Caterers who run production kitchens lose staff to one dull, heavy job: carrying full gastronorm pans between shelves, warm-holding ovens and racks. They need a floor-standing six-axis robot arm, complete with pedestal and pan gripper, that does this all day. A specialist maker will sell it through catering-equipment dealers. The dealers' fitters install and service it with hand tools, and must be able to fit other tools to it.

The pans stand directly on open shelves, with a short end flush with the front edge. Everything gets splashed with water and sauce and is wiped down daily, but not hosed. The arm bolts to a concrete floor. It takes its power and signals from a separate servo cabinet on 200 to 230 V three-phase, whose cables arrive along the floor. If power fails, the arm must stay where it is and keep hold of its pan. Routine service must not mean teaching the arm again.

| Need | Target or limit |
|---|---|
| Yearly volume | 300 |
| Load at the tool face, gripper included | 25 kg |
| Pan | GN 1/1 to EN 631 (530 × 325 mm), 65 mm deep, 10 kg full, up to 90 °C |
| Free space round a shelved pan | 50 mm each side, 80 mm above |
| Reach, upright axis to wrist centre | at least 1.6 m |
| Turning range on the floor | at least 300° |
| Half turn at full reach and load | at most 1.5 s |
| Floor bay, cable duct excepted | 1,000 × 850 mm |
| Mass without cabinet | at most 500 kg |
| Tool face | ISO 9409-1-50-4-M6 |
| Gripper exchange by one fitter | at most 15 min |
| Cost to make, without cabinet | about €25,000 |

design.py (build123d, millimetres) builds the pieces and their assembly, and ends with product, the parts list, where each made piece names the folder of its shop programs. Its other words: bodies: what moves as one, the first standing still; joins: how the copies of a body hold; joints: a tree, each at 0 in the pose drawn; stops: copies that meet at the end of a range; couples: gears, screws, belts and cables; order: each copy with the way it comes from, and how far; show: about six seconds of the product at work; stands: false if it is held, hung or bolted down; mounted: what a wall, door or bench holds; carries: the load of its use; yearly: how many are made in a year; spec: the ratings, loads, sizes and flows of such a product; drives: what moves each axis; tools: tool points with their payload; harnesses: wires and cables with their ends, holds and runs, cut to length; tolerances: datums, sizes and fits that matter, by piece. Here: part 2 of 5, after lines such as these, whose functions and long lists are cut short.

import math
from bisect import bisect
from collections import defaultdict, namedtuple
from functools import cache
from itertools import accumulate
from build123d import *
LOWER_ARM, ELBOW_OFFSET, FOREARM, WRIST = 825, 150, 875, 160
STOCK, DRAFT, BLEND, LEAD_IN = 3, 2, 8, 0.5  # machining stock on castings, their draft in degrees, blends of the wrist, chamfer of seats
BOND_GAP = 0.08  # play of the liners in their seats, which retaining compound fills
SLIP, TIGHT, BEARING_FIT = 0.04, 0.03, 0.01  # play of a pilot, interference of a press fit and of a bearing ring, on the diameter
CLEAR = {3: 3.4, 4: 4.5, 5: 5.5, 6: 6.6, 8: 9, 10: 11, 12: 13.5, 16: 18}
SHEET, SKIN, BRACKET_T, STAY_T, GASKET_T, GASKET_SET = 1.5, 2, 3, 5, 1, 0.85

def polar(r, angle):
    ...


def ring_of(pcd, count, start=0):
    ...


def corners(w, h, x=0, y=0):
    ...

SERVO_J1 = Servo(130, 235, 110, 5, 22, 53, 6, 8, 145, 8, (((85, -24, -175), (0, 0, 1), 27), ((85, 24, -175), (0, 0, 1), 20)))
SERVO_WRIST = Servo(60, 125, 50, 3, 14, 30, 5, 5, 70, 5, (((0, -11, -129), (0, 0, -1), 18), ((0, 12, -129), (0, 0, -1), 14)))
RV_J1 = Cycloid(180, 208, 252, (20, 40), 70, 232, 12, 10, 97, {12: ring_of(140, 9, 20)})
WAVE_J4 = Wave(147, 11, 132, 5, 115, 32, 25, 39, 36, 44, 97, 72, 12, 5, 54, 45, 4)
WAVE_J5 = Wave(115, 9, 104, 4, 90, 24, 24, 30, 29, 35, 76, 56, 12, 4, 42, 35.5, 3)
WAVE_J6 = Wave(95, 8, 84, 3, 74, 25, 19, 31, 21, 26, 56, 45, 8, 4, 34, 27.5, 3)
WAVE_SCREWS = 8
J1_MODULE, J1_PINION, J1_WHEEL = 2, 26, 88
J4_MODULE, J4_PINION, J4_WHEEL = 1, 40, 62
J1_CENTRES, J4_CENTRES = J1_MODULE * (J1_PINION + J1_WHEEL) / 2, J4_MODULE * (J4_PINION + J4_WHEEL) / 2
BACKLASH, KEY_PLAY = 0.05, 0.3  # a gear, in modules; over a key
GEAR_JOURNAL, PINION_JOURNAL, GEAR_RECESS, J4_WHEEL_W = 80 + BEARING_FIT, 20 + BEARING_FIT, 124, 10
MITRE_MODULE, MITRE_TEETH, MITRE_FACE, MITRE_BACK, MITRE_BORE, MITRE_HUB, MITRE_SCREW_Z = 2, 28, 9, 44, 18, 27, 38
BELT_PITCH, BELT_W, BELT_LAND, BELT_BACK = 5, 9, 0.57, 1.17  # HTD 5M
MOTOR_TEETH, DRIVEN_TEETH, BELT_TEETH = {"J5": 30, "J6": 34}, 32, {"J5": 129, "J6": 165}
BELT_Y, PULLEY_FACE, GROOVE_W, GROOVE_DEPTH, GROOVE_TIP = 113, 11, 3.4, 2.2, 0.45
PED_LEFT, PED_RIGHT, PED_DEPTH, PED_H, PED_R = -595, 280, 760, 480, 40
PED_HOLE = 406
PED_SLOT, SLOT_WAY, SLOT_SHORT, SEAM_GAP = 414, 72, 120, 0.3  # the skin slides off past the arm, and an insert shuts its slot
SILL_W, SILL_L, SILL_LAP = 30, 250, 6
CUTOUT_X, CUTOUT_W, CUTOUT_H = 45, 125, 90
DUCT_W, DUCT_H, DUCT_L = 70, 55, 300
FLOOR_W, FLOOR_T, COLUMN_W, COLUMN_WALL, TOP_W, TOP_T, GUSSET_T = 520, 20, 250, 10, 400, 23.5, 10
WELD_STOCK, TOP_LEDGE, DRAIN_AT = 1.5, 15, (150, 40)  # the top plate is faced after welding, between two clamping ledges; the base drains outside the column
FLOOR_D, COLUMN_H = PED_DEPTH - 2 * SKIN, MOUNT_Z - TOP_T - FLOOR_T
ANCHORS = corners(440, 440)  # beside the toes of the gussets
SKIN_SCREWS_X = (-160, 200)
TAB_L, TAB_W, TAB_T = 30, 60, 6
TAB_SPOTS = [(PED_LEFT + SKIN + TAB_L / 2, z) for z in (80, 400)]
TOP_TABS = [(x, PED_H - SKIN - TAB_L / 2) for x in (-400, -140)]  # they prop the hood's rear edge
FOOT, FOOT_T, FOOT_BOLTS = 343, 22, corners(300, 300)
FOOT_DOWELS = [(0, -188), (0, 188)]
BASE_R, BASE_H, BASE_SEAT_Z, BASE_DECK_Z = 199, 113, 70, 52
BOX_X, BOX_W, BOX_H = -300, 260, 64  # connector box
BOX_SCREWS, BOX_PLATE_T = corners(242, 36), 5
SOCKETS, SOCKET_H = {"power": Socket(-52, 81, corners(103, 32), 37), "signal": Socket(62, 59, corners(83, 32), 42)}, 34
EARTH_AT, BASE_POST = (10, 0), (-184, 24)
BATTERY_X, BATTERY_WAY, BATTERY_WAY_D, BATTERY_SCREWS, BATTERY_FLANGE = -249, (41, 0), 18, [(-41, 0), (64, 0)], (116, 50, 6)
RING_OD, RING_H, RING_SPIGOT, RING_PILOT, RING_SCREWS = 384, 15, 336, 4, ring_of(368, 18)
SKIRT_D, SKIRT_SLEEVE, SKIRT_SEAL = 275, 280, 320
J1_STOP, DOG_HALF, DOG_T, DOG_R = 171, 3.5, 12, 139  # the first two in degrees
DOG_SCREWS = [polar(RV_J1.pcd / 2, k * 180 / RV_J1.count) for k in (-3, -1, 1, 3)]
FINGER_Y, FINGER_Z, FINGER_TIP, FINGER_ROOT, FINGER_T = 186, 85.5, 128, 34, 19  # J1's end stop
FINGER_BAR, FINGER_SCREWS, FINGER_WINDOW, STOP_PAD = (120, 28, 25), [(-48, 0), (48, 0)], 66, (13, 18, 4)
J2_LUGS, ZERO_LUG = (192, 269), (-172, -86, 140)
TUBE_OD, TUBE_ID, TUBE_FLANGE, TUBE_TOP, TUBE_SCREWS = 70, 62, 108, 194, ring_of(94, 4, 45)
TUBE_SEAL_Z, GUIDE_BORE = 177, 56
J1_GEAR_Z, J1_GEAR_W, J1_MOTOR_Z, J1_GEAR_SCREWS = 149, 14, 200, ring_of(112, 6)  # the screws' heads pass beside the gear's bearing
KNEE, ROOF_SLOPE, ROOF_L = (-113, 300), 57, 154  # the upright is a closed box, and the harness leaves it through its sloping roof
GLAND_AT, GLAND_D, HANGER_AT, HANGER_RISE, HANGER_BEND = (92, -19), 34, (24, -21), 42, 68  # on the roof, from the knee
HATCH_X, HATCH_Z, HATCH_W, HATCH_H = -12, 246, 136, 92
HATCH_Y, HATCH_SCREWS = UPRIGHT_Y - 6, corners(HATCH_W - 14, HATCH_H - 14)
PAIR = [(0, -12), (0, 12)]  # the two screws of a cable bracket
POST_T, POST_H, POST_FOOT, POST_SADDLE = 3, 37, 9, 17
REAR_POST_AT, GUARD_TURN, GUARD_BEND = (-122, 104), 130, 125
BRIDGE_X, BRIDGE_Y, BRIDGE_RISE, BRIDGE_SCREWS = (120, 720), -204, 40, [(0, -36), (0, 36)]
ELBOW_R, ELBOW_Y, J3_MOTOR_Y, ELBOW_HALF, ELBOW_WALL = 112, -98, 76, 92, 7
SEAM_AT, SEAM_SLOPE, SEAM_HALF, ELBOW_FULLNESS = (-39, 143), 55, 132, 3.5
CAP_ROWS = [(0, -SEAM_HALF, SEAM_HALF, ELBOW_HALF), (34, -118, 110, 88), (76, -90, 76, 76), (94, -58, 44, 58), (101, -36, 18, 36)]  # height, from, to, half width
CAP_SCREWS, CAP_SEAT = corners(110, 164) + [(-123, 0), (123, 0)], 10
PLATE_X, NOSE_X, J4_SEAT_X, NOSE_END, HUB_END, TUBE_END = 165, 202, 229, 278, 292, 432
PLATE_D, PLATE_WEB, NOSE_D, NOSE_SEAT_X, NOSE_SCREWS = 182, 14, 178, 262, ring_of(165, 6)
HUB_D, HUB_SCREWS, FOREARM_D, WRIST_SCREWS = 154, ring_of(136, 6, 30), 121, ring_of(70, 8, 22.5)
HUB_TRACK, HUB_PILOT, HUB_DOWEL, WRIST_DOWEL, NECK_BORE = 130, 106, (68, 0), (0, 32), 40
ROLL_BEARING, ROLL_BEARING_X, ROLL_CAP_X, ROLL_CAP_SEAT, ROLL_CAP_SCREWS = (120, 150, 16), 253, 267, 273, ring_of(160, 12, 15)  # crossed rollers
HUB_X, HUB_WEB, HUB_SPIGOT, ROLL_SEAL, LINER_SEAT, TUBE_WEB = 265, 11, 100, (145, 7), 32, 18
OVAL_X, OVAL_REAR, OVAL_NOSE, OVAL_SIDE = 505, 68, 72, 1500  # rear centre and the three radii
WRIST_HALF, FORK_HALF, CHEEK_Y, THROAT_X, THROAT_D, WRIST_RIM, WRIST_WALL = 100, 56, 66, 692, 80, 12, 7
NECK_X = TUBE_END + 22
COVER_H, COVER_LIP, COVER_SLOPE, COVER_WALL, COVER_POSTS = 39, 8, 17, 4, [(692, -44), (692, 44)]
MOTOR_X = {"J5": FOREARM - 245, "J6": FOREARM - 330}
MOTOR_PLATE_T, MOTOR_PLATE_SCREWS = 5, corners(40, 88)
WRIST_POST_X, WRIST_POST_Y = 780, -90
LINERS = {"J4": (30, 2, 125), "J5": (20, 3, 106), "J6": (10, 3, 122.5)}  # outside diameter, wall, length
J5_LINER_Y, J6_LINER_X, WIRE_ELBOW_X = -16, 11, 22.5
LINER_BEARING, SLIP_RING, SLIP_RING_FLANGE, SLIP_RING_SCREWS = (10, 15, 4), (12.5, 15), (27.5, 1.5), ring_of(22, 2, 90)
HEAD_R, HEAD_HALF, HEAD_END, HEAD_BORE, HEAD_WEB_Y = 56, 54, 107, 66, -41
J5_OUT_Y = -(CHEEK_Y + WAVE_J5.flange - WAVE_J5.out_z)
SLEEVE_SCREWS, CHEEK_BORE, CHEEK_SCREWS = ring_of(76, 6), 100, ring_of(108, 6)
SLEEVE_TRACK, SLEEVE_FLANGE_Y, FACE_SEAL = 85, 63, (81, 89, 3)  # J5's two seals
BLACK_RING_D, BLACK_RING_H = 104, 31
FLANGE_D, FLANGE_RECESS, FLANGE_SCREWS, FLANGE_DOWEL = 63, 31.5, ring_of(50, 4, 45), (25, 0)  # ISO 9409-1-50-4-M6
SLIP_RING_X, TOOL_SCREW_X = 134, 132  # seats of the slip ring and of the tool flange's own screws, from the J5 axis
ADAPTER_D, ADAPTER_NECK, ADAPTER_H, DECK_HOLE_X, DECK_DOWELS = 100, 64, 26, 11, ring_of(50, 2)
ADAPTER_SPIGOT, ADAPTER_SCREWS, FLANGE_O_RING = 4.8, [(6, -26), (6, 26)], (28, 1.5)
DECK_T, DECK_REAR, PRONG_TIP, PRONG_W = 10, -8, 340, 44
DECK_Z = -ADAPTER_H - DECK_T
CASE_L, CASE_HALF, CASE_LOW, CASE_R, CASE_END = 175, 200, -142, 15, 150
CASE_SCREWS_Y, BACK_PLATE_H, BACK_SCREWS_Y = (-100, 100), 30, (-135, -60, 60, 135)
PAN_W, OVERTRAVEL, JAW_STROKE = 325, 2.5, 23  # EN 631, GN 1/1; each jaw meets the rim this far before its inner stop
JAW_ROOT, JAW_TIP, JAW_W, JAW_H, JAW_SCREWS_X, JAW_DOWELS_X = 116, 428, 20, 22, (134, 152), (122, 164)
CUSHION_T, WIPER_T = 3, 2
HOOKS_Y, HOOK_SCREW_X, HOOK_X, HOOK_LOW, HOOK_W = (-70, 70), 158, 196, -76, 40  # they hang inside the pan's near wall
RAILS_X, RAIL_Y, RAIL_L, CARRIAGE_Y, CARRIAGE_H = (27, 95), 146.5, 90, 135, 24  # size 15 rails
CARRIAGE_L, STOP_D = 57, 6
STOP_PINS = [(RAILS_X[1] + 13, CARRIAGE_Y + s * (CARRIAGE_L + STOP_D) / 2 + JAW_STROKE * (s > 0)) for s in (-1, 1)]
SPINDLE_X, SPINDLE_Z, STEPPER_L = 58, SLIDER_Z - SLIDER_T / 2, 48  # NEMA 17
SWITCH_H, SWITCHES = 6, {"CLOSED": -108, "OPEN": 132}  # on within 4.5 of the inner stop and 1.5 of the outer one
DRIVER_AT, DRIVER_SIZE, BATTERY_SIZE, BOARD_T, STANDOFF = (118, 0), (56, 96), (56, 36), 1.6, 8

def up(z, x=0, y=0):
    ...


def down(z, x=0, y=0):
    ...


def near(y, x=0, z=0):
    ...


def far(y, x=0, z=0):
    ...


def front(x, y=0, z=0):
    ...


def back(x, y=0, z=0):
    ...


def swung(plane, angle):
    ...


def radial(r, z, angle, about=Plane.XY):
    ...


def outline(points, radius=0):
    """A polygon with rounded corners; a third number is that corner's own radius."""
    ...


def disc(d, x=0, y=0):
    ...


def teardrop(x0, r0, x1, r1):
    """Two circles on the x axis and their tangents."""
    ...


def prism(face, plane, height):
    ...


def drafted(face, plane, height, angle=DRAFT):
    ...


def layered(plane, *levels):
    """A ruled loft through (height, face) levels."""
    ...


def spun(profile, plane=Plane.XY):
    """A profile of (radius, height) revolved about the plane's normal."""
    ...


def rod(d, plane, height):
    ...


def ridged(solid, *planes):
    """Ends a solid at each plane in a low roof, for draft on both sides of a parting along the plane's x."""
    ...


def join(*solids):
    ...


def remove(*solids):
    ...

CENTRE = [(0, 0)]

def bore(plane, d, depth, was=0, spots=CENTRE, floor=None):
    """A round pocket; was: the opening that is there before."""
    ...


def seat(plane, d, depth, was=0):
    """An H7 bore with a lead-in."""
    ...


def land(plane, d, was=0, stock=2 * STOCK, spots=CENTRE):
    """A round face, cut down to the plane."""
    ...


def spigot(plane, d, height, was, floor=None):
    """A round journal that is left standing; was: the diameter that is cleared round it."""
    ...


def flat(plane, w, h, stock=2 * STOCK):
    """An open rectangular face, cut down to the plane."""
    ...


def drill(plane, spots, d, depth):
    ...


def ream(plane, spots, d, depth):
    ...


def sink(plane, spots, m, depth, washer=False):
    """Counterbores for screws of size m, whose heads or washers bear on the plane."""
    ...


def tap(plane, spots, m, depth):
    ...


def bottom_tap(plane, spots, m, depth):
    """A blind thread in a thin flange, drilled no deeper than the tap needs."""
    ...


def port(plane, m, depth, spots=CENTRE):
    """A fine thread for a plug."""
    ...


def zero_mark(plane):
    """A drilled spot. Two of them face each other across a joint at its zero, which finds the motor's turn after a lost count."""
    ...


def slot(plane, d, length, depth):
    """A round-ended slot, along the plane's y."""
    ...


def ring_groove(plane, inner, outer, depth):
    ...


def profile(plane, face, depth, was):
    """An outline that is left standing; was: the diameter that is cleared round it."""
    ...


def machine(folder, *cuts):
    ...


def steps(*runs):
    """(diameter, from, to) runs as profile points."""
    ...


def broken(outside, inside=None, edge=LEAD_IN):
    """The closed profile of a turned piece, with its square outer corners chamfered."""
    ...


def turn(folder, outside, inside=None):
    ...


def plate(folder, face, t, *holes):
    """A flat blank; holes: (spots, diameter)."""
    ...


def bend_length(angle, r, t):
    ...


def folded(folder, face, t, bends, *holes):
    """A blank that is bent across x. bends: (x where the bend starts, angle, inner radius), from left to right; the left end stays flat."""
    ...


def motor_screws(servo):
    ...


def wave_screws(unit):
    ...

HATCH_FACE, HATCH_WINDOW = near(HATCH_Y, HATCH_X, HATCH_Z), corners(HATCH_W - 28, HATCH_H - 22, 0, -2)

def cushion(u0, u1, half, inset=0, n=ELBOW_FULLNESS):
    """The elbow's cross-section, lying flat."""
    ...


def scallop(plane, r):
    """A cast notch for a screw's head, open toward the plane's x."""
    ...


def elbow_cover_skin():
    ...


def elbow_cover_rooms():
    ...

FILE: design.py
def make_elbow_cover():
    with BuildPart() as cover:
        add(elbow_cover_skin())
        remove(*elbow_cover_rooms())
        machine("elbow_cover",
                flat(down(0), 2 * SEAM_HALF + 10, 2 * ELBOW_HALF + 14),
                drill(down(0), CAP_SCREWS, CLEAR[5], CAP_SEAT + 3),
                sink(up(CAP_SEAT), CAP_SCREWS, 5, 2))
    return cover.part


def oval_marks():
    """Centre of the wrist oval's upper side arc, and the angles at which it meets the two end arcs."""
    a, b, c = OVAL_SIDE - OVAL_REAR, OVAL_SIDE - OVAL_NOSE, FOREARM - OVAL_X
    along = (a * a - b * b + c * c) / (2 * c)
    below = math.sqrt(a * a - along * along)
    return Vector(OVAL_X + along, -below), math.degrees(math.atan2(below, -along)), math.degrees(math.atan2(below, c - along))


def oval(inset):
    centre, rear, nose = oval_marks()
    p, m, q = (centre + polar(OVAL_SIDE - inset, a) for a in (rear, 90, nose))
    low = lambda v: Vector(v.X, -v.Y)
    arc = Edge.make_three_point_arc
    return Face(Wire([arc(q, m, p), arc(p, (OVAL_X - OVAL_REAR + inset, 0), low(p)), arc(low(p), low(m), low(q)), arc(low(q), (FOREARM + OVAL_NOSE - inset, 0), q)]))


def cover_screws():
    centre, inset = oval_marks()[0], WRIST_RIM / 2
    upper = [tuple(Vector(OVAL_X, 0) + polar(OVAL_REAR - inset, 105))[:2]] + [(x, centre.Y + math.sqrt((OVAL_SIDE - inset) ** 2 - (x - centre.X) ** 2)) for x in (616, 743, 870)]
    return [(OVAL_X - OVAL_REAR + inset, 0), *upper, (FOREARM + OVAL_NOSE - inset, 0), *[(x, -z) for x, z in upper[::-1]]]


WRIST_POST_FACE = near(WRIST_POST_Y, WRIST_POST_X)


@cache
def wrist_housing_skin():
    wide = WRIST_HALF + STOCK
    with BuildPart() as skin:
        add(layered(near(0), (-wide, oval(0)), (0, oval(-2.5)), (wide, oval(0))))
        add(ridged(spun([(0, TUBE_END - 5), (FOREARM_D / 2, TUBE_END - 5), (FOREARM_D / 2 + 2, TUBE_END + 20), (OVAL_REAR + 1, OVAL_X), (0, OVAL_X)], front(0)), swung(back(TUBE_END - STOCK), 90)))
        fillet(skin.edges(Select.NEW), BLEND)
        add(drafted(outline([(-8, -22), (16, -8), (16, 8), (-8, 22)], 3), near(0, FOREARM + OVAL_NOSE), 74))  # zero-mark pointer
        add(drafted(disc(50), near(0, OVAL_X - 11, 57), WRIST_HALF - 2))
    return skin.part


@cache
def wrist_housing_rooms():
    inner = WRIST_HALF - 9
    between = lambda x0, x1: prism(outline(corners(x1 - x0, 300, (x0 + x1) / 2)), near(150), 300)
    with BuildPart() as room:
        add(prism(oval(WRIST_WALL - 1), near(inner - 8), 2 * inner - 16) & between(NECK_X, THROAT_X - WRIST_WALL))
        add(prism(oval(WRIST_RIM + 1), near(inner), 2 * inner) & between(NECK_X, THROAT_X - WRIST_WALL))
        add(rod(THROAT_D, front(NECK_X), THROAT_X - NECK_X + 5))
        add(prism(outline(corners(320, 2 * FORK_HALF, THROAT_X + 160), 12), up(-100), 200))
        for x in MOTOR_X.values():
            add(prism(outline(corners(72, 68), 8), near(WRIST_HALF + 5, x), 2 * WRIST_HALF + 10))
        for side in (near, far):
            add(layered(side(0), (CHEEK_Y + 2, oval(WRIST_RIM + 1.5)), (WRIST_HALF + 5, oval(WRIST_RIM))) & between(THROAT_X + 12, 1000))
        add(rod(18, front(THROAT_X - 15, -80), 35))  # way for the tool wires
        remove(drafted(outline(corners(26, 44), 6), WRIST_POST_FACE.offset(-26), 26))
    return [room.part]


def make_wrist_housing():
    with BuildPart() as housing:
        add(wrist_housing_skin())
        remove(*wrist_housing_rooms())
        for side, way, axis, d, screws in ((near, -1, "J5", WAVE_J5.body, wave_screws(WAVE_J5)), (far, 1, "J6", CHEEK_BORE, CHEEK_SCREWS)):
            cheek = side(way * CHEEK_Y, FOREARM)
            machine("wrist_housing",
                    flat(side(way * WRIST_HALF, THROAT_X), 520, 170, STOCK),
                    bore(side(way * WRIST_HALF, FOREARM), WAVE_J5.od + 1, WRIST_HALF - CHEEK_Y),
                    seat(cheek, d, CHEEK_Y - FORK_HALF + 1),
                    tap(cheek, screws, 4, 12),
                    tap(side(way * WRIST_HALF), cover_screws() + COVER_POSTS, 4, 10),
                    tap(side(way * WRIST_HALF, MOTOR_X[axis]), MOTOR_PLATE_SCREWS, 5, 12))
        machine("wrist_housing",
                tap(WRIST_POST_FACE, PAIR, 5, 11),
                land(back(TUBE_END), FOREARM_D + 6),
                seat(back(TUBE_END), 46, 4),
                bore(back(TUBE_END + 4), NECK_BORE, NECK_X - TUBE_END - 3),
                ream(back(TUBE_END, *WRIST_DOWEL), CENTRE, 6, 9),
                zero_mark(front(FOREARM + OVAL_NOSE + 14, -FORK_HALF - 5)),
                tap(back(TUBE_END), WRIST_SCREWS, 8, NECK_X - TUBE_END + 3))
    return housing.part


@cache
def side_cover_skin():
    with BuildPart() as skin:
        add(layered(Plane.XY, (-2, oval(0)), (COVER_LIP, oval(0.4)), (COVER_H - 4, oval(COVER_SLOPE - 6)), (COVER_H - 1, oval(COVER_SLOPE - 3.5)), (COVER_H, oval(COVER_SLOPE))))
        remove([scallop(Plane((x, y, COVER_LIP + 1.6), (x - min(max(x, OVAL_X), FOREARM), y, 0), (0, 0, 1)), 5) for x, y in cover_screws()])
    return skin.part


@cache
def side_cover_rooms():
    with BuildPart() as room:
        add(layered(Plane.XY, (-22, oval(WRIST_RIM)), (-2.5, oval(WRIST_RIM - 2)), (COVER_LIP + 8, oval(WRIST_RIM - 1.5)), (COVER_H - COVER_WALL - 2, oval(COVER_SLOPE - 1)), (COVER_H - COVER_WALL, oval(COVER_SLOPE + 1.5))))
        remove([Solid.make_cone(6, 7.5, COVER_H, up(-2, *spot)) for spot in COVER_POSTS], [Solid.make_cone(8.5, 9.5, COVER_H, up(-2, *spot)) for spot in cover_screws()])
    return [room.part]


def make_side_cover():
    with BuildPart() as cover:
        add(side_cover_skin())
        remove(*side_cover_rooms())
        machine("side_cover",
                flat(down(0, THROAT_X), 520, 180),
                drill(down(0), cover_screws(), CLEAR[4], COVER_LIP + 2),
                drill(down(0), COVER_POSTS, CLEAR[4], COVER_H - 5),
                sink(up(COVER_LIP), cover_screws(), 4, 2),
                sink(up(COVER_H - 7), COVER_POSTS, 4, 7))
    return cover.part


J6_SEAT = swung(front(HEAD_END), 180 / WAVE_SCREWS)
HEAD_PLUGS = [radial(HEAD_R - 0.5, 0, angle, far(0)) for angle in (110, 250)]  # the mitre gears' grease goes in and out here
HEAD_SCREWS = [radial(53.5, HEAD_END - 9, angle, front(0)) for angle in (118, 147)]  # they shut the threads for a tool-cable clamp


@cache
def wrist_head_skin():
    with BuildPart() as skin:
        add(ridged(spun(broken(steps((2 * HEAD_R, -HEAD_HALF - 4, HEAD_HALF + 4)), edge=7), swung(near(0), 180)), near(-HEAD_HALF - STOCK), far(HEAD_HALF + STOCK)))
        add(ridged(spun([(0, 0), (49, 0), (49, HEAD_END - 19), (53.5, HEAD_END - 14), (53.5, HEAD_END + 4), (0, HEAD_END + 4)], front(0)), front(HEAD_END + STOCK)))
        fillet(skin.edges(Select.NEW), BLEND)
    return skin.part


@cache
def wrist_head_rooms():
    with BuildPart() as room:
        add(spun([(0, HEAD_WEB_Y + 2), (HEAD_BORE / 2 - 2, HEAD_WEB_Y + 2), (HEAD_BORE / 2 - 2, -36), (46, -32), (46, 32), (HEAD_BORE / 2 - 2, 38), (HEAD_BORE / 2 - 2, 85), (0, 91)], swung(far(0), 180)))
        add(spun([(0, 20), (30, 20), (30, 36), (39, 50), (39, 76), (WAVE_J6.body / 2 - 2, 84), (WAVE_J6.body / 2 - 2, 138), (0, 144)], front(0)))
    return [room.part]


def make_wrist_head():
    with BuildPart() as head:
        add(wrist_head_skin())
        remove(*wrist_head_rooms())
        machine("wrist_head",
                land(far(HEAD_HALF), 2 * HEAD_R, 58, 4),
                seat(far(HEAD_HALF), HEAD_BORE, 20, 60),
                land(far(HEAD_WEB_Y), HEAD_BORE - 1, 0, 8),
                tap(far(HEAD_HALF), SLEEVE_SCREWS, 4, 10.5),
                land(near(-HEAD_HALF), 2 * HEAD_R),
                seat(near(-HEAD_HALF), WAVE_J5.output, HEAD_HALF + J5_OUT_Y),
                ring_groove(near(-HEAD_HALF), *FACE_SEAL[:2], FACE_SEAL[2] - 1),  # the seal is stretched onto its inner wall
                seat(near(J5_OUT_Y), LINERS["J5"][0] + BOND_GAP, 11),
                drill(near(J5_OUT_Y), ring_of(WAVE_J5.out_pcd, WAVE_J5.out_count), CLEAR[4], 11),
                land(front(HEAD_END), 112, 66, 4),
                seat(front(HEAD_END), WAVE_J6.body, 28, 68),
                tap(J6_SEAT, wave_screws(WAVE_J6), 3, 9),
                *[port(face.offset(0.5), 10, 13) for face in HEAD_PLUGS],
                *[tap(face, CENTRE, 4, 8) for face in HEAD_SCREWS],
                zero_mark(near(-53.5, HEAD_END - 10)))
    return head.part


# ---- Pedestal
def make_floor_plate():
    with BuildPart() as p:
        plate("floor_plate", outline(corners(FLOOR_W, FLOOR_D), 15), FLOOR_T, (ANCHORS, 22), (CENTRE, 60))
        machine("floor_plate", *[tap(side(way * FLOOR_D / 2, x, FLOOR_T / 2), CENTRE, 5, 12) for side, way in ((near, -1), (far, 1)) for x in SKIN_SCREWS_X])
    return p.part


def make_column():
    with BuildPart() as p:
        with BuildSketch():
            RectangleRounded(COLUMN_W, COLUMN_W, 2 * COLUMN_WALL)
            RectangleRounded(COLUMN_W - 2 * COLUMN_WALL, COLUMN_W - 2 * COLUMN_WALL, COLUMN_WALL, mode=Mode.SUBTRACT)
        extrude(amount=COLUMN_H)
    return p.part


def make_gusset():
    with BuildPart() as p:
        plate("gusset", outline([(14, 0), (120, 0), (120, 20), (20, 260), (0, 260), (0, 14)]), GUSSET_T)
    return p.part


def make_top_plate():
    with BuildPart() as p:
        plate("top_plate", outline(corners(TOP_W, TOP_W + 2 * TOP_LEDGE), 40), TOP_T + WELD_STOCK)
        machine("top_plate", flat(up(TOP_T), TOP_W + 10, TOP_W + 10, WELD_STOCK), tap(up(TOP_T), FOOT_BOLTS, 16, TOP_T + 5), ream(up(TOP_T), FOOT_DOWELS, 10, 10),
                drill(up(TOP_T), [DRAIN_AT], 8, TOP_T + 1))
    return p.part


HOOD_R = PED_R - SKIN
HOOD_SIDE, HOOD_TOP, HOOD_BEND = PED_H - PED_R, PED_RIGHT - PED_LEFT - 2 * PED_R, bend_length(90, HOOD_R, SKIN)


def hood_slot(gap=0):
    """From the arm's axis to the rear right corner, seen from below."""
    along, half = Vector(polar(1, -SLOT_WAY)), Vector(polar(PED_SLOT / 2 - gap, 90 - SLOT_WAY))
    knee, rear = half + along * (SLOT_SHORT + gap), along * PED_DEPTH - half
    return outline([tuple(p)[:2] for p in (along * gap - half, along * gap + half, knee, (999, knee.Y), (999, rear.Y), rear)])


def make_hood():
    length, axis = 2 * (HOOD_SIDE + HOOD_BEND) + HOOD_TOP, HOOD_SIDE + HOOD_BEND - PED_LEFT - PED_R
    face = outline(corners(length, FLOOR_D, length / 2)).cut(disc(PED_HOLE, axis), Pos(axis, 0) * hood_slot()).face()
    with BuildPart() as p:
        folded("hood", face, SKIN, [(HOOD_SIDE, 90, HOOD_R), (HOOD_SIDE + HOOD_BEND + HOOD_TOP, 90, HOOD_R)])
    return p.part


def make_hood_insert():
    flat_end = PED_RIGHT - PED_R
    face = (hood_slot(SEAM_GAP) & outline(corners(2 * (flat_end + HOOD_BEND + HOOD_SIDE), FLOOR_D))).face().cut(disc(PED_HOLE)).face()
    with BuildPart() as p:
        folded("hood_insert", face, SKIN, [(flat_end, 90, HOOD_R)])
    return p.part


def make_hood_sill():  # stiffens the long edge of the slot and carries the insert
    with BuildPart() as p:
        plate("hood_sill", outline(corners(SILL_L, SILL_W, SILL_L / 2 + 55, (PED_SLOT + SILL_W) / 2 - SILL_LAP), 2), BRACKET_T)
    return p.part


PANEL_TOP = [(PED_RIGHT, 0), (PED_RIGHT, PED_H, PED_R), (PED_LEFT, PED_H, PED_R), (PED_LEFT, 0)]
PANEL_SCREWS = [(x, FLOOR_T / 2) for x in SKIN_SCREWS_X]


def make_front_panel():
    x0, x1 = CUTOUT_X - CUTOUT_W / 2, CUTOUT_X + CUTOUT_W / 2
    with BuildPart() as p:
        plate("front_panel", outline(PANEL_TOP + [(x0, 0), (x0, CUTOUT_H, 2), (x1, CUTOUT_H, 2), (x1, 0)]), SKIN, (PANEL_SCREWS, CLEAR[5]))
    return p.part


def make_rear_panel():
    with BuildPart() as p:
        plate("rear_panel", outline(PANEL_TOP), SKIN, (PANEL_SCREWS + TAB_SPOTS + TOP_TABS, CLEAR[5]))
    return p.part


def make_panel_tab():
    with BuildPart() as p:
        plate("panel_tab", outline(corners(TAB_L, TAB_W), 1), TAB_T)
        machine("panel_tab", tap(up(TAB_T), CENTRE, 5, TAB_T + 2))
    return p.part


def make_floor_duct():
    with BuildPart() as p:
        with BuildSketch():
            RectangleRounded(DUCT_W, DUCT_H, 2 * SHEET)
            RectangleRounded(DUCT_W - 2 * SHEET, DUCT_H - 2 * SHEET, SHEET, mode=Mode.SUBTRACT)
        extrude(amount=DUCT_L)
    return p.part


# ---- Base and turret
def board_holes(size):
    return corners(size[0] - 9, size[1] - 9)


def moved(spots, x=0, y=0):
    return [(u + x, v + y) for u, v in spots]

def make_seal_ring():
    top = up(RING_PILOT + RING_H)
    with BuildPart() as p:
        plate("seal_ring", disc(RING_OD), RING_PILOT + RING_H + 1, (CENTRE, SKIRT_SEAL - 16))
        machine("seal_ring", land(top, RING_OD + 4, SKIRT_SEAL - 20, 1), seat(top, SKIRT_SEAL, RING_H + 1, SKIRT_SEAL - 16), bore(top, 26, 10, 0, RING_SCREWS),
                drill(top, RING_SCREWS, CLEAR[6], RING_H + 1), spigot(down(0), RING_SPIGOT - 5 * SLIP, RING_PILOT, RING_OD + 4),
                zero_mark(radial(RING_OD / 2, RING_H, math.degrees(math.atan2(ZERO_LUG[1], ZERO_LUG[0])))))
    return p.part


def make_cable_tube():
    low = BASE_DECK_Z - 6
    with BuildPart() as p:
        turn("cable_tube", steps((TUBE_FLANGE, low, BASE_DECK_Z), (TUBE_OD - SLIP, BASE_DECK_Z, TUBE_TOP)), [(TUBE_ID / 2 + 6, low), (TUBE_ID / 2 + 2, low + 2), *steps((TUBE_ID, low + 6, TUBE_TOP))])
        machine("cable_tube", drill(down(low), TUBE_SCREWS, CLEAR[5], 7))
    return p.part


def make_cable_guide():  # a rounded mouth for the cable tube
    r, seat_r = GUIDE_BORE / 2, TUBE_ID / 2 - 0.15
    with BuildPart() as p:
        revolve(Plane.XZ * outline([(r, -12, 2), (seat_r, -12), (seat_r, 0), (36, 0), (36, 9, 1), (r, 9, 6.5)]), Axis.Z)
    return p.part


def make_stop_dog():  # small enough to pass the skirt's seal
    band = disc(RV_J1.od).cut(disc(RV_J1.body + 4)) & outline([(0, 0), polar(220, -51), polar(220, 51)])
    nose = outline([polar(120, -DOG_HALF), (*polar(DOG_R, -DOG_HALF), 1), (*polar(DOG_R, DOG_HALF), 1), polar(120, DOG_HALF)])
    face = (band.face() + nose).face()
    with BuildPart() as p:
        plate("stop_dog", face.fillet_2d(1.5, [v for v in face.vertices() if v.X < RV_J1.od / 2]), DOG_T)
        machine("stop_dog", drill(up(DOG_T), DOG_SCREWS, 10.5, DOG_T + 1))
    return p.part


PAD_TURN = 180 - J1_STOP - DOG_HALF  # each pad's face lies on this radius, either side of the finger


def make_stop_finger():
    """J1's end stop. It bends before the dog does, and so takes up an overrun; it is changed from outside"""
    wide, deep, t = FINGER_BAR
    flank = lambda y: (y * math.tan(math.radians(PAD_TURN)) - STOP_PAD[2] / math.cos(math.radians(PAD_TURN)), y)
    half = [(*flank(FINGER_TIP), 1), flank(FINGER_TIP + 15), (FINGER_ROOT / 2 + 1, FINGER_Y, 5), (wide / 2, FINGER_Y, 1), (wide / 2, FINGER_Y + deep, 2)]
    with BuildPart() as p:
        plate("stop_finger", outline(half + [(-x, *rest) for x, *rest in half[::-1]]), t)
        machine("stop_finger", *[flat(side((t + s * FINGER_T) / 2, 0, FINGER_Y - 32), 66, 64, (t - FINGER_T) / 2) for side, s in ((up, 1), (down, -1))],
                drill(far(FINGER_Y + deep, 0, t / 2), FINGER_SCREWS, CLEAR[12], deep + 1))
    return p.part


def make_stop_pad():
    with BuildPart() as p:
        plate("stop_pad", outline(corners(*STOP_PAD[:2]), 1), STOP_PAD[2])
    return p.part


def battery_outline(w, h, r):
    return outline(corners(w, h, sum(x for x, _ in BATTERY_SCREWS) / 2), r)


def make_battery_gasket():
    with BuildPart() as p:
        plate("battery_gasket", battery_outline(*BATTERY_FLANGE).cut(battery_outline(84, 41, 2)).face(), GASKET_T, (BATTERY_SCREWS, CLEAR[4]))
    return p.part


def make_battery_cover():
    with BuildPart() as p:
        extrude(battery_outline(92, *BATTERY_FLANGE[1:]), amount=48)
        fillet(p.edges().group_by(Axis.Z)[-1], 4)
        extrude(battery_outline(*BATTERY_FLANGE), amount=4)
        remove(prism(battery_outline(87, 45, 3.5), up(0), 45.5), [rod(CLEAR[4], up(0, *spot), 4) for spot in BATTERY_SCREWS])
    return p.part


def tooth_gaps(module, teeth, z0, z1):
    """The gaps of a 20 degree involute gear with a tooth on +x."""
    r, angle = module * teeth / 2, math.radians(20)
    base, root, tip = r * math.cos(angle), r - 1.25 * module, r + 1.1 * module
    involute = lambda a: math.tan(a) - a
    half = lambda at: math.degrees((math.pi / 2 + BACKLASH) / teeth - involute(angle) + involute(math.acos(min(base / at, 1))))
    foot = root + 0.3 * module
    a, b, c, d = ([Vector(polar(at, s * w)) for s in (1, -1)] for at, w in ((root, half(foot) - math.degrees(0.14 * module / root)), (foot, half(foot)), (r, half(r)), (tip, half(tip))))
    line, arc = Edge.make_line, Edge.make_three_point_arc
    gap = Face(Wire([line(a[1], a[0]), line(a[0], b[0]), arc(b[0], c[0], d[0]), line(d[0], d[1]), arc(d[1], c[1], b[1]), line(b[1], a[1])]))
    return [prism(gap, swung(up(z0), 360 * (k + 0.5) / teeth), z1 - z0) for k in range(teeth)]


def key_top(servo):
    return servo.shaft / 2 + {5: 2, 6: 2.5}[servo.key]  # DIN 6885


def keyway(servo, z0, z1):
    return prism(outline(corners(key_top(servo) + KEY_PLAY, servo.key, (key_top(servo) + KEY_PLAY) / 2)), up(z0), z1 - z0)


def make_centre_gear():
    top = J1_GEAR_Z + J1_GEAR_W
    with BuildPart() as p:
        turn("centre_gear", steps((J1_MODULE * (J1_WHEEL + 2), J1_GEAR_Z, top), (85, top, 166), (GEAR_JOURNAL, 166, 175.5)), steps((GEAR_RECESS, J1_GEAR_Z, J1_GEAR_Z + 2), (TUBE_OD + 2, J1_GEAR_Z + 2, 175.5)))
        machine("centre_gear", drill(up(top), J1_GEAR_SCREWS, CLEAR[6], J1_GEAR_W), sink(up(top - 6), J1_GEAR_SCREWS, 6, 6))
        add(tooth_gaps(J1_MODULE, J1_WHEEL, J1_GEAR_Z, top), mode=Mode.SUBTRACT)
    return p.part


PINIONS = {"j1_pinion": (SERVO_J1, J1_MODULE, J1_PINION, 42, (8, 35, 53), 6), "j4_pinion": (SERVO_WRIST, J4_MODULE, J4_PINION, 30, (7, 15, 26), 4)}  # hub, its start, teeth from and to, set screw


def pinion(folder):
    servo, module, teeth, hub, (z0, z1, z2), m = PINIONS[folder]
    with BuildPart() as p:
        turn(folder, steps((hub, z0, z1), (module * (teeth + 2), z1, z2)), steps((servo.shaft, z0, z2)))
        remove(keyway(servo, z0, z2), tooth_gaps(module, teeth, z1, z2))
        machine(folder, tap(front(hub / 2, 0, (z0 + z1) / 2), CENTRE, m, (hub - servo.shaft) / 2 + 1))
    return p.part


def make_j1_pinion():
    return pinion("j1_pinion")


def make_j4_pinion():
    return pinion("j4_pinion")


SOCKET_SCREWS = [spot for s in SOCKETS.values() for spot in moved(s.screws, s.y)]


def make_connector_plate():
    with BuildPart() as p:
        face = outline(corners(BOX_W - 2, BOX_H - 4), 4).cut(*[outline(corners(s.insert + 1, SOCKET_H + 1, s.y), 1.5) for s in SOCKETS.values()]).face()
        plate("connector_plate", face, BOX_PLATE_T, (BOX_SCREWS, CLEAR[5]))
        holes = {4: SOCKET_SCREWS, 5: [EARTH_AT]}
        machine("connector_plate", *[tap(up(BOX_PLATE_T), spots, m, BOX_PLATE_T + 2) for m, spots in holes.items()])
    return p.part


def make_hatch():
    with BuildPart() as p:
        plate("hatch", outline(corners(HATCH_W, HATCH_H), 3), SHEET, (HATCH_SCREWS, CLEAR[4]))
    return p.part


def make_hatch_gasket():
    with BuildPart() as p:
        plate("hatch_gasket", outline(corners(HATCH_W, HATCH_H), 3).cut(outline(HATCH_WINDOW, 16)).face(), GASKET_T, (HATCH_SCREWS, CLEAR[4]))
    return p.part


def make_cable_post():
    t, bend = POST_T, bend_length(90, 4, POST_T)
    top = POST_FOOT + bend + POST_H - 2 * (t + 4)
    half = [(-7, 20, 3), (POST_FOOT + bend + 5, 20), (top - 2, 7), (top + bend + POST_SADDLE, 7, 3)]
    with BuildPart() as p:
        folded("cable_post", outline(half + [(x, -y, *r) for x, y, *r in half[::-1]]), t, [(POST_FOOT, 90, 4), (top, 90, 4)], (PAIR, CLEAR[5]))
    return p.part


def make_cable_guard():
    with BuildPart() as p:
        folded("cable_guard", outline([(-20, -20), (165, -20), (165, 20), (-20, 20)], 4), POST_T, [(110, GUARD_BEND, 4)], (ring_of(2 * PAIR[1][1], 2, 90 - GUARD_TURN), CLEAR[5]))
    return p.part


def make_cable_stay():
    with BuildPart() as p:
        plate("cable_stay", outline([(-8, 20), (-8, -20), (14, -20), (36, -40), (36, -80), (52, -80), (52, -32), (10, 20)], 3), STAY_T, (PAIR, CLEAR[5]))
    return p.part


def make_cable_hanger():
    foot = POST_FOOT + bend_length(90 - ROOF_SLOPE, 4, POST_T)
    top = foot + HANGER_RISE
    half = [(-9, 20, 3), (foot + 5, 20), (top - 2, 7), (top + bend_length(HANGER_BEND, 4, POST_T) + 34, 7, 3)]
    with BuildPart() as p:
        folded("cable_hanger", outline(half + [(x, -y, *r) for x, y, *r in half[::-1]]), POST_T, [(POST_FOOT, 90 - ROOF_SLOPE, 4), (top, HANGER_BEND, 4)], (PAIR, CLEAR[5]))
    return p.part


def make_cable_bridge():
    half = [(-10, 45), (10, 45), (10, 8), (61, 8)]
    with BuildPart() as p:
        folded("cable_bridge", outline(half + [(x, -y) for x, y in half[::-1]], 4), STAY_T, [(15, BRIDGE_RISE, STAY_T)], (BRIDGE_SCREWS, CLEAR[8]))
    return p.part


# ---- Roll cartridge and forearm: z along the forearm from J3
J4_MOTOR_FACE = down(PLATE_X, 0, -J4_CENTRES)
J4_PLUGS = [radial(PLATE_D / 2, 190, angle) for angle in (30, 270)]
NOSE_FLATS = (148, 180)
NOSE_PLUGS = [radial(NOSE_D / 2, 259, NOSE_FLATS[0]), radial(NOSE_D / 2, 246, 315)]  # in at the groove of the bearing's outer ring, out through its spacer
RING_PLUGS = [radial(BLACK_RING_D / 2, 17, angle) for angle in (180, 0)]


def make_elbow_gasket():
    with BuildPart() as p:
        plate("elbow_gasket", cushion(*CAP_ROWS[0][1:], 0.5).cut(cushion(*CAP_ROWS[0][1:], 17)).face(), GASKET_T, (CAP_SCREWS, CLEAR[5]))
    return p.part


def make_roll_motor_plate():
    low, web = PLATE_X - 4, PLATE_X + PLATE_WEB
    with BuildPart() as p:
        turn("roll_motor_plate", steps((150 - SLIP, low, PLATE_X), (PLATE_D, PLATE_X, NOSE_X)), steps((32, low, web - 7), (40, web - 7, web), (154, web, NOSE_X)))
        machine("roll_motor_plate", land(J4_MOTOR_FACE, 82, 0, 4), seat(J4_MOTOR_FACE, SERVO_WRIST.pilot, PLATE_WEB + 1), tap(J4_MOTOR_FACE, motor_screws(SERVO_WRIST), 5, 10),
                drill(down(PLATE_X), NOSE_SCREWS, CLEAR[6], NOSE_X - PLATE_X + 1), *[port(face, 10, 16) for face in J4_PLUGS])
    return p.part


NOSE_NOTCHES = ring_of(170, len(NOSE_SCREWS))
ROLL_BEARING_END, J4_FLANGE_X, J4_OUT_X = ROLL_BEARING_X + ROLL_BEARING[2], J4_SEAT_X + WAVE_J4.flange, J4_SEAT_X + WAVE_J4.out_z


def make_roll_housing():
    top = up(ROLL_CAP_X)
    with BuildPart() as p:
        turn("roll_housing", steps((154 - 3 * SLIP, NOSE_X - 3, NOSE_X), (NOSE_D, NOSE_X, ROLL_CAP_X)),
             steps((149, NOSE_X - 3, NOSE_X + 2), (WAVE_J4.body, NOSE_X + 2, J4_SEAT_X), (WAVE_J4.od + 1, J4_SEAT_X, ROLL_BEARING_X - 0.5), (ROLL_BEARING[1] + BEARING_FIT, ROLL_BEARING_X - 0.5, ROLL_CAP_X)))
        machine("roll_housing", bore(top, 16, ROLL_CAP_X - NOSE_SEAT_X, 0, NOSE_NOTCHES), drill(up(NOSE_SEAT_X), NOSE_SCREWS, CLEAR[6], NOSE_SEAT_X - NOSE_X + 1),
                tap(top, ROLL_CAP_SCREWS, 4, 12), tap(up(J4_SEAT_X), wave_screws(WAVE_J4), 5, 16), *[port(face, 10, 18) for face in NOSE_PLUGS],
                *[flat(radial(NOSE_D / 2 - 0.8, 238, angle), 60, 56, 1) for angle in NOSE_FLATS], tap(radial(NOSE_D / 2, 252, 158), CENTRE, 4, 7), zero_mark(radial(NOSE_D / 2, 260, 20)))
    return p.part


def make_roll_spacer():  # backs the bearing's outer ring; ground to length at fitting, so that the reducer's own bearing takes no thrust
    with BuildPart() as p:
        turn("roll_spacer", steps((WAVE_J4.od - 1, J4_FLANGE_X, ROLL_BEARING_X - 4), (WAVE_J4.od + 0.9, ROLL_BEARING_X - 4, ROLL_BEARING_X)), steps((141.5, J4_FLANGE_X, J4_FLANGE_X + 6), (140, J4_FLANGE_X + 6, ROLL_BEARING_X)))
        machine("roll_spacer", *[drill(radial(WAVE_J4.od / 2, J4_FLANGE_X + 5, angle), CENTRE, 5, 5) for angle in range(0, 360, 90)])
    return p.part


def make_roll_carrier():  # the bearing centres it, and the reducer only turns it; its seat is 0.05 short of the ring, drawn flush
    low = ROLL_BEARING_X - 2.5
    with BuildPart() as p:
        turn("roll_carrier", steps((128, low, ROLL_BEARING_X), (ROLL_BEARING[0] - BEARING_FIT, ROLL_BEARING_X, ROLL_BEARING_END)),
             steps((WAVE_J4.output + 1, low, J4_OUT_X), (LINER_SEAT + 2, J4_OUT_X, HUB_X), (HUB_SPIGOT, HUB_X, ROLL_BEARING_END)))
        machine("roll_carrier", drill(up(HUB_X), ring_of(WAVE_J4.out_pcd, WAVE_J4.out_count), CLEAR[5], HUB_X - J4_OUT_X + 1))
    return p.part


def make_roll_cap():  # clamps the bearing's outer ring and holds the seal
    top = up(NOSE_END)
    with BuildPart() as p:
        turn("roll_cap", steps((NOSE_D - 2, ROLL_CAP_X, NOSE_END - 6)) + [(NOSE_D / 2 - 4, NOSE_END)],
             steps((ROLL_BEARING[1] + SLIP, ROLL_CAP_X, ROLL_BEARING_END), (140, ROLL_BEARING_END, NOSE_END - ROLL_SEAL[1]), (ROLL_SEAL[0], NOSE_END - ROLL_SEAL[1], NOSE_END)))
        machine("roll_cap", bore(top, 16, NOSE_END - ROLL_CAP_X + 0.3, 0, NOSE_NOTCHES), drill(top, ROLL_CAP_SCREWS, CLEAR[4], NOSE_END - ROLL_CAP_X + 1),
                sink(up(ROLL_CAP_SEAT), ROLL_CAP_SCREWS, 4, NOSE_END - ROLL_CAP_SEAT))
    return p.part


J4_WHEEL_X = J4_SEAT_X - WAVE_J4.in_z


def make_j4_wheel():
    with BuildPart() as p:
        turn("j4_wheel", steps((J4_MODULE * (J4_WHEEL + 2), -J4_WHEEL_W, 0), (WAVE_J4.bore - SLIP, 0, 4)), steps((32, -J4_WHEEL_W, 4)))
        machine("j4_wheel", drill(up(0), ring_of(WAVE_J4.in_pcd, 6), CLEAR[4], 11), sink(down(4 - J4_WHEEL_W), ring_of(WAVE_J4.in_pcd, 6), 4, 4))
        remove(tooth_gaps(J4_MODULE, J4_WHEEL, -J4_WHEEL_W, 0))
    return p.part


def make_roll_hub():
    with BuildPart() as p:
        turn("roll_hub", steps((HUB_SPIGOT - SLIP / 2, HUB_X, ROLL_BEARING_END), (HUB_TRACK, ROLL_BEARING_END, NOSE_END + 1), (HUB_D + 4, NOSE_END + 1, HUB_END)),
             steps((LINER_SEAT, HUB_X, HUB_X + HUB_WEB), (HUB_PILOT, HUB_X + HUB_WEB, HUB_END)))
        machine("roll_hub", drill(up(HUB_X + HUB_WEB), ring_of(WAVE_J4.out_pcd, WAVE_J4.out_count), CLEAR[5], HUB_WEB + 1), bottom_tap(up(HUB_END), HUB_SCREWS, 6, 9.5),
                ream(up(HUB_END), [HUB_DOWEL], 6, 8), zero_mark(radial(HUB_D / 2 + 2, NOSE_END + 6, 20)))
    return p.part


def make_forearm_tube():
    with BuildPart() as p:
        turn("forearm_tube", steps((HUB_PILOT - SLIP, HUB_END - 4, HUB_END), (HUB_D, HUB_END, HUB_END + 11)) + [(69, 314), (65.5, 328), *steps((FOREARM_D, 380, TUBE_END), (46 - SLIP, TUBE_END, TUBE_END + 3))],
             steps((98, HUB_END - 4, TUBE_END - TUBE_WEB), (32, TUBE_END - TUBE_WEB, TUBE_END + 3)))
        machine("forearm_tube", drill(down(HUB_END), HUB_SCREWS, CLEAR[6], 12), sink(up(HUB_END + 12), HUB_SCREWS, 8, 80), drill(up(TUBE_END), WRIST_SCREWS, CLEAR[8], TUBE_WEB + 1),
                ream(down(HUB_END), [HUB_DOWEL], 6, 8.5), ream(up(TUBE_END), [WRIST_DOWEL], 6, 8), tap(radial(HUB_D / 2, HUB_END + 5.5, 180), CENTRE, 4, 7))
    return p.part


def make_j4_liner():  # pressed into the hub up to its collar
    (d, wall, length), top = LINERS["J4"], HUB_X + HUB_WEB
    low, inside = top - length, d - 2 * wall
    with BuildPart() as p:
        turn("j4_liner", [(d / 2 - 0.7, low), *steps((d, low + 2.5, HUB_X), (LINER_SEAT + TIGHT, HUB_X, top), (40, top, top + 4))],
             [(inside / 2 + 0.6, low), *steps((inside, low + 2, top)), (inside / 2 + 3, top + 4)])
    return p.part


def make_j5_liner():
    d, wall, length = LINERS["J5"]
    with BuildPart() as p:
        with BuildSketch():
            Circle(d / 2)
            Circle(d / 2 - wall, mode=Mode.SUBTRACT)
        extrude(amount=length)
    return p.part


J6_LINER_LEAD = (0.4, 1.2)  # for the seal's lip: depth and length


def make_j6_liner():  # stands still with the head, and the tool flange's bearing and seal run on its end
    (d, wall, length), (deep, long) = LINERS["J6"], J6_LINER_LEAD
    with BuildPart() as p:
        add(spun([(d / 2 - deep, 0), *steps((d, long, length - long)), (d / 2 - deep, length), *steps((d - 2 * wall, length, 0))]))
    return p.part


def make_wire_elbow():
    """Leads the tool wires from the J5 liner to the J6 liner, both bonded into it, and keeps the grease from them"""
    bend, socket = J6_LINER_X, LINERS["J6"][0] + 0.3
    with BuildPart() as p:
        join(rod(28, front(-14), 33), rod(20, front(0), WIRE_ELBOW_X), rod(26, near(0), -HEAD_WEB_Y))
        remove(Solid.revolve(near(-bend) * disc(5), 90, Axis((bend, -bend, 0), (0, 0, -1))), Solid.make_cone(2.5, 7, -J5_LINER_Y - bend, near(-bend)),
               rod(LINERS["J5"][0] + 0.2, near(J5_LINER_Y), 40), rod(socket, front(bend), 20), Solid.make_cone(socket / 2, socket / 2 + 1.5, 1.5, front(WIRE_ELBOW_X - 1.5)))
    return p.part


# ---- Wrist
def make_side_gasket():
    with BuildPart() as p:
        plate("side_gasket", oval(0.5).cut(*oval(WRIST_RIM).cut(outline(corners(16, 200, COVER_POSTS[0][0]))).faces()).face(), GASKET_T, (cover_screws() + COVER_POSTS, CLEAR[4]))
    return p.part


def make_wrist_motor_plate():  # slots for tightening the belt
    slots = [Pos(*spot) * teardrop(-3, CLEAR[5] / 2, 3, CLEAR[5] / 2) for spot in MOTOR_PLATE_SCREWS]
    with BuildPart() as p:
        plate("wrist_motor_plate", outline(corners(74, 104), 8).cut(*slots).face(), MOTOR_PLATE_T, (CENTRE, SERVO_WRIST.pilot + 0.3))
        machine("wrist_motor_plate", tap(up(MOTOR_PLATE_T), motor_screws(SERVO_WRIST), 5, MOTOR_PLATE_T + 2))
    return p.part


def pitch_r(teeth):
    return teeth * BELT_PITCH / (2 * math.pi)


def grooves(teeth):
    return ring_of(2 * (pitch_r(teeth) - BELT_LAND - GROOVE_DEPTH) + GROOVE_W, teeth, 180 / teeth)


def toothed(teeth):
    face = disc(2 * (pitch_r(teeth) - BELT_LAND)).rotate(Axis.Z, 180 / teeth).cut(*[disc(GROOVE_W, math.hypot(*spot)).rotate(Axis.Z, 360 * (k + 0.5) / teeth) for k, spot in enumerate(grooves(teeth))]).face()
    return face.fillet_2d(GROOVE_TIP, face.vertices())


J5_IN_Y = CHEEK_Y + WAVE_J5.flange + WAVE_J5.in_z
J5_PULLEY_TOP = BELT_Y - J5_IN_Y + PULLEY_FACE / 2


def make_j5_pulley():
    top = J5_PULLEY_TOP
    with BuildPart() as p:
        turn("j5_pulley", steps((56, -2, top - PULLEY_FACE), (2 * (pitch_r(DRIVEN_TEETH) - BELT_LAND) + 0.2, top - PULLEY_FACE, top)), steps((WAVE_J5.input, -2, 0), (24, 0, top)))
        machine("j5_pulley", bore(up(top), GROOVE_W - 0.1, PULLEY_FACE, 0, grooves(DRIVEN_TEETH)), profile(up(top), toothed(DRIVEN_TEETH), PULLEY_FACE, 54),
                drill(up(top), ring_of(WAVE_J5.in_pcd, 6), CLEAR[3], top + 1), sink(up(top - 2), ring_of(WAVE_J5.in_pcd, 6), 3, 2))
    return p.part


SLEEVE_END, RETAINER_H, RETAINER_SCREWS, WAVE_WASHER_H = 90, 9, ring_of(51, 3), 2


def make_pinion_sleeve():  # both outer rings slide in it, and a wave washer holds the shaft's two bearings against the retainer
    floor = MITRE_BACK - WAVE_WASHER_H
    with BuildPart() as p:
        turn("pinion_sleeve", steps((HEAD_BORE - SLIP, floor - 2, HEAD_HALF), (SLEEVE_TRACK, HEAD_HALF, SLEEVE_FLANGE_Y), (65, SLEEVE_FLANGE_Y, 72), (60 + BEARING_FIT, 72, SLEEVE_END)),
             steps((35, floor - 2, floor), (42 + BEARING_FIT, floor, SLEEVE_END)))
        machine("pinion_sleeve", drill(up(SLEEVE_FLANGE_Y), SLEEVE_SCREWS, CLEAR[4], 10), tap(up(SLEEVE_END), RETAINER_SCREWS, 3, 8))
    return p.part


def make_bearing_retainer():
    with BuildPart() as p:
        turn("bearing_retainer", steps((59, 0, RETAINER_H)), steps((35, 0, RETAINER_H - 1.5), (28, RETAINER_H - 1.5, RETAINER_H)))
        machine("bearing_retainer", drill(up(RETAINER_H), RETAINER_SCREWS, CLEAR[3], RETAINER_H + 1))
    return p.part


PULLEY_SCREW_Y, KEY_Y, KEY_L, PINION_TRACK = BELT_Y + 11, BELT_Y + 5, 18, 19.9


def make_pinion_shaft():  # its seal track is induction-hardened to 55 HRC and plunge-ground
    with BuildPart() as p:
        turn("pinion_shaft", steps((MITRE_BORE + TIGHT, 24, MITRE_BACK), (PINION_JOURNAL, MITRE_BACK, MITRE_BACK + 12), (25, MITRE_BACK + 12, SLEEVE_END - 12),
                                   (PINION_JOURNAL, SLEEVE_END - 12, SLEEVE_END), (PINION_TRACK, SLEEVE_END + 1, BELT_Y - PULLEY_FACE / 2), (SERVO_WRIST.shaft - 0.02, BELT_Y - PULLEY_FACE / 2, 129)))
        machine("pinion_shaft", slot(front(SERVO_WRIST.shaft / 2, 0, KEY_Y), SERVO_WRIST.key, KEY_L, 3))
    return p.part


def make_cheek_cap():  # the J5 reducer locates the head, so the outer ring floats here, a millimetre either way
    with BuildPart() as p:
        turn("cheek_cap", steps((CHEEK_BORE - SLIP, CHEEK_Y - 4, CHEEK_Y), (WAVE_J5.od, CHEEK_Y, CHEEK_Y + 8), (92, CHEEK_Y + 8, 86)), steps((88, CHEEK_Y - 4, 70), (78 + BEARING_FIT, 70, 83), (73, 83, 86)))
        machine("cheek_cap", drill(up(CHEEK_Y + 8), CHEEK_SCREWS, CLEAR[4], 9))
    return p.part


J6_IN_X, J6_OUT_X = HEAD_END - WAVE_J6.in_z, HEAD_END + WAVE_J6.out_z


def make_mitre_stem():
    with BuildPart() as p:
        turn("mitre_stem", steps((MITRE_BORE + TIGHT, 24, MITRE_BACK), (21.6, MITRE_BACK, J6_IN_X - 6), (38, J6_IN_X - 6, J6_IN_X + 2)), steps((14, 24, J6_IN_X), (WAVE_J6.input, J6_IN_X, J6_IN_X + 2)))
        machine("mitre_stem", drill(up(J6_IN_X), ring_of(WAVE_J6.in_pcd, 6), CLEAR[3], 7))
    return p.part


def make_flange_ring():
    with BuildPart() as p:
        turn("flange_ring", steps((BLACK_RING_D, 0.3, BLACK_RING_H)), steps((WAVE_J6.od + SLIP, 0.3, WAVE_J6.flange), (75, WAVE_J6.flange, 22.5), (70, 22.5, BLACK_RING_H - 7), (75, BLACK_RING_H - 7, BLACK_RING_H)))
        machine("flange_ring", drill(up(BLACK_RING_H), wave_screws(WAVE_J6), CLEAR[3], 24), sink(up(17), wave_screws(WAVE_J6), 3, BLACK_RING_H - 17),
                *[port(face, 10, 18) for face in RING_PLUGS], zero_mark(radial(BLACK_RING_D / 2, BLACK_RING_H - 4, 90 - 180 / WAVE_SCREWS)))
    return p.part


TOOL_SCREWS = ring_of(WAVE_J6.out_pcd, WAVE_J6.out_count, 180 / WAVE_SCREWS)


def make_tool_flange():  # long enough to keep the slip ring and its leads below the recess
    with BuildPart() as p:
        turn("tool_flange", steps((FLANGE_D, J6_OUT_X - 3, WRIST)), steps((WAVE_J6.output, J6_OUT_X - 3, J6_OUT_X), (LINER_BEARING[1] - 1.5, J6_OUT_X, J6_OUT_X + 1),
                                                                        (LINER_BEARING[1] - BEARING_FIT, J6_OUT_X + 1, SLIP_RING_X), (FLANGE_O_RING[0], SLIP_RING_X, WRIST - 6), (FLANGE_RECESS, WRIST - 6, WRIST)))
        machine("tool_flange", drill(up(WRIST), TOOL_SCREWS, CLEAR[4], WRIST - J6_OUT_X + 1), sink(up(TOOL_SCREW_X), TOOL_SCREWS, 4, WRIST - TOOL_SCREW_X), bottom_tap(up(WRIST), FLANGE_SCREWS, 6, 10.5), ream(up(WRIST), [FLANGE_DOWEL], 6, 8),
                tap(up(SLIP_RING_X), SLIP_RING_SCREWS, 3, 5.5))
    return p.part


# ---- Gripper
def make_tool_adapter():  # the gripper's plug and its slack lie in the hollow
    low = down(-ADAPTER_H)
    with BuildPart() as p:
        turn("tool_adapter", steps((ADAPTER_NECK, -ADAPTER_H, -16), (ADAPTER_D, -16, 0), (FLANGE_RECESS - SLIP, 0, ADAPTER_SPIGOT)), steps((38, -ADAPTER_H, -4), (FLANGE_O_RING[0], -4, ADAPTER_SPIGOT)))
        machine("tool_adapter", drill(low, FLANGE_SCREWS, CLEAR[6], ADAPTER_H + 1), ream(low, DECK_DOWELS, 6, ADAPTER_H + 1), tap(low, ADAPTER_SCREWS, 4, 8),
                zero_mark(radial(ADAPTER_D / 2, -4, 0)))
    return p.part


RAIL_SCREWS, CARRIAGE_SCREWS, SWITCH_SCREWS = [(0, -30), (0, 30)], corners(26, 26), [(-17, 0), (-10, 0)]
DECK_RAIL_SCREWS = [spot for x in RAILS_X for s in (1, -1) for spot in moved(RAIL_SCREWS, x, s * RAIL_Y)]
SLIDER_SCREWS = [spot for x in RAILS_X for spot in moved(CARRIAGE_SCREWS, x)]
ANGLE_SCREWS = [(SPINDLE_X - 14, 44), (SPINDLE_X + 14, 44)]
HOOK_SCREWS = [spot for y in HOOKS_Y for spot in moved(PAIR, HOOK_SCREW_X, y)]
JAW_Y, CASE_SCREW_Z = PAN_W / 2 - OVERTRAVEL + CUSHION_T, DECK_Z - 12

def make_gripper_deck():
    half = [(DECK_REAR, CASE_HALF, 3), (PRONG_TIP, CASE_HALF, 3), (PRONG_TIP, CASE_HALF - PRONG_W, 3), (CASE_L - SHEET, CASE_HALF - PRONG_W, 4)]
    with BuildPart() as p:
        face = (outline(half + [(x, -y, r) for x, y, r in half[::-1]]) + disc(ADAPTER_NECK + 8)).face()
        plate("gripper_deck", face, DECK_T)
        top = up(DECK_T)
        machine("gripper_deck", drill(top, FLANGE_SCREWS, CLEAR[6], DECK_T + 1), ream(top, DECK_DOWELS, 6, DECK_T + 1), drill(top, [(DECK_HOLE_X, 0)], 10, DECK_T + 1),
                drill(top, ADAPTER_SCREWS + [(DECK_REAR / 2, y) for y in BACK_SCREWS_Y], CLEAR[4], DECK_T + 1), ream(top, [(x, s * y) for x, y in STOP_PINS for s in (1, -1)], STOP_D, DECK_T + 1),
                drill(top, DECK_RAIL_SCREWS, CLEAR[5], DECK_T + 1), tap(top, ANGLE_SCREWS, 4, DECK_T + 2), tap(top, HOOK_SCREWS, 5, DECK_T + 2),
                tap(down(0, *DRIVER_AT), board_holes(DRIVER_SIZE), 3, 7.5), *[tap(down(0, JAW_DOWELS_X[1], y), SWITCH_SCREWS, 3, 7.5) for y in SWITCHES.values()],
                tap(front(CASE_L - SHEET, 0, DECK_T / 2), [(y, 0) for y in CASE_SCREWS_Y], 4, 10))
    return p.part


def make_rim_hook():
    t, arm = BRACKET_T, HOOK_X - HOOK_SCREW_X - 4
    tip = arm + bend_length(90, 4, t) - ADAPTER_H - 4 - HOOK_LOW
    with BuildPart() as p:
        folded("rim_hook", outline([(-22, -HOOK_W / 2), (tip, -HOOK_W / 2, 8), (tip, HOOK_W / 2, 8), (-22, HOOK_W / 2)], 3), t, [(arm, -90, 4)], (PAIR, CLEAR[5]))
    return p.part


def make_back_plate():
    with BuildPart() as p:
        plate("back_plate", outline(corners(2 * CASE_END, BACK_PLATE_H, 0, BACK_PLATE_H / 2), 1), -DECK_REAR)
        machine("back_plate", drill(up(-DECK_REAR), [(y, DECK_Z - CASE_SCREW_Z) for y in CASE_SCREWS_Y], CLEAR[4], 9), tap(near(0, 0, -DECK_REAR / 2), [(y, 0) for y in BACK_SCREWS_Y], 4, 12))
    return p.part


CASE_BEND = bend_length(90, SHEET, SHEET)
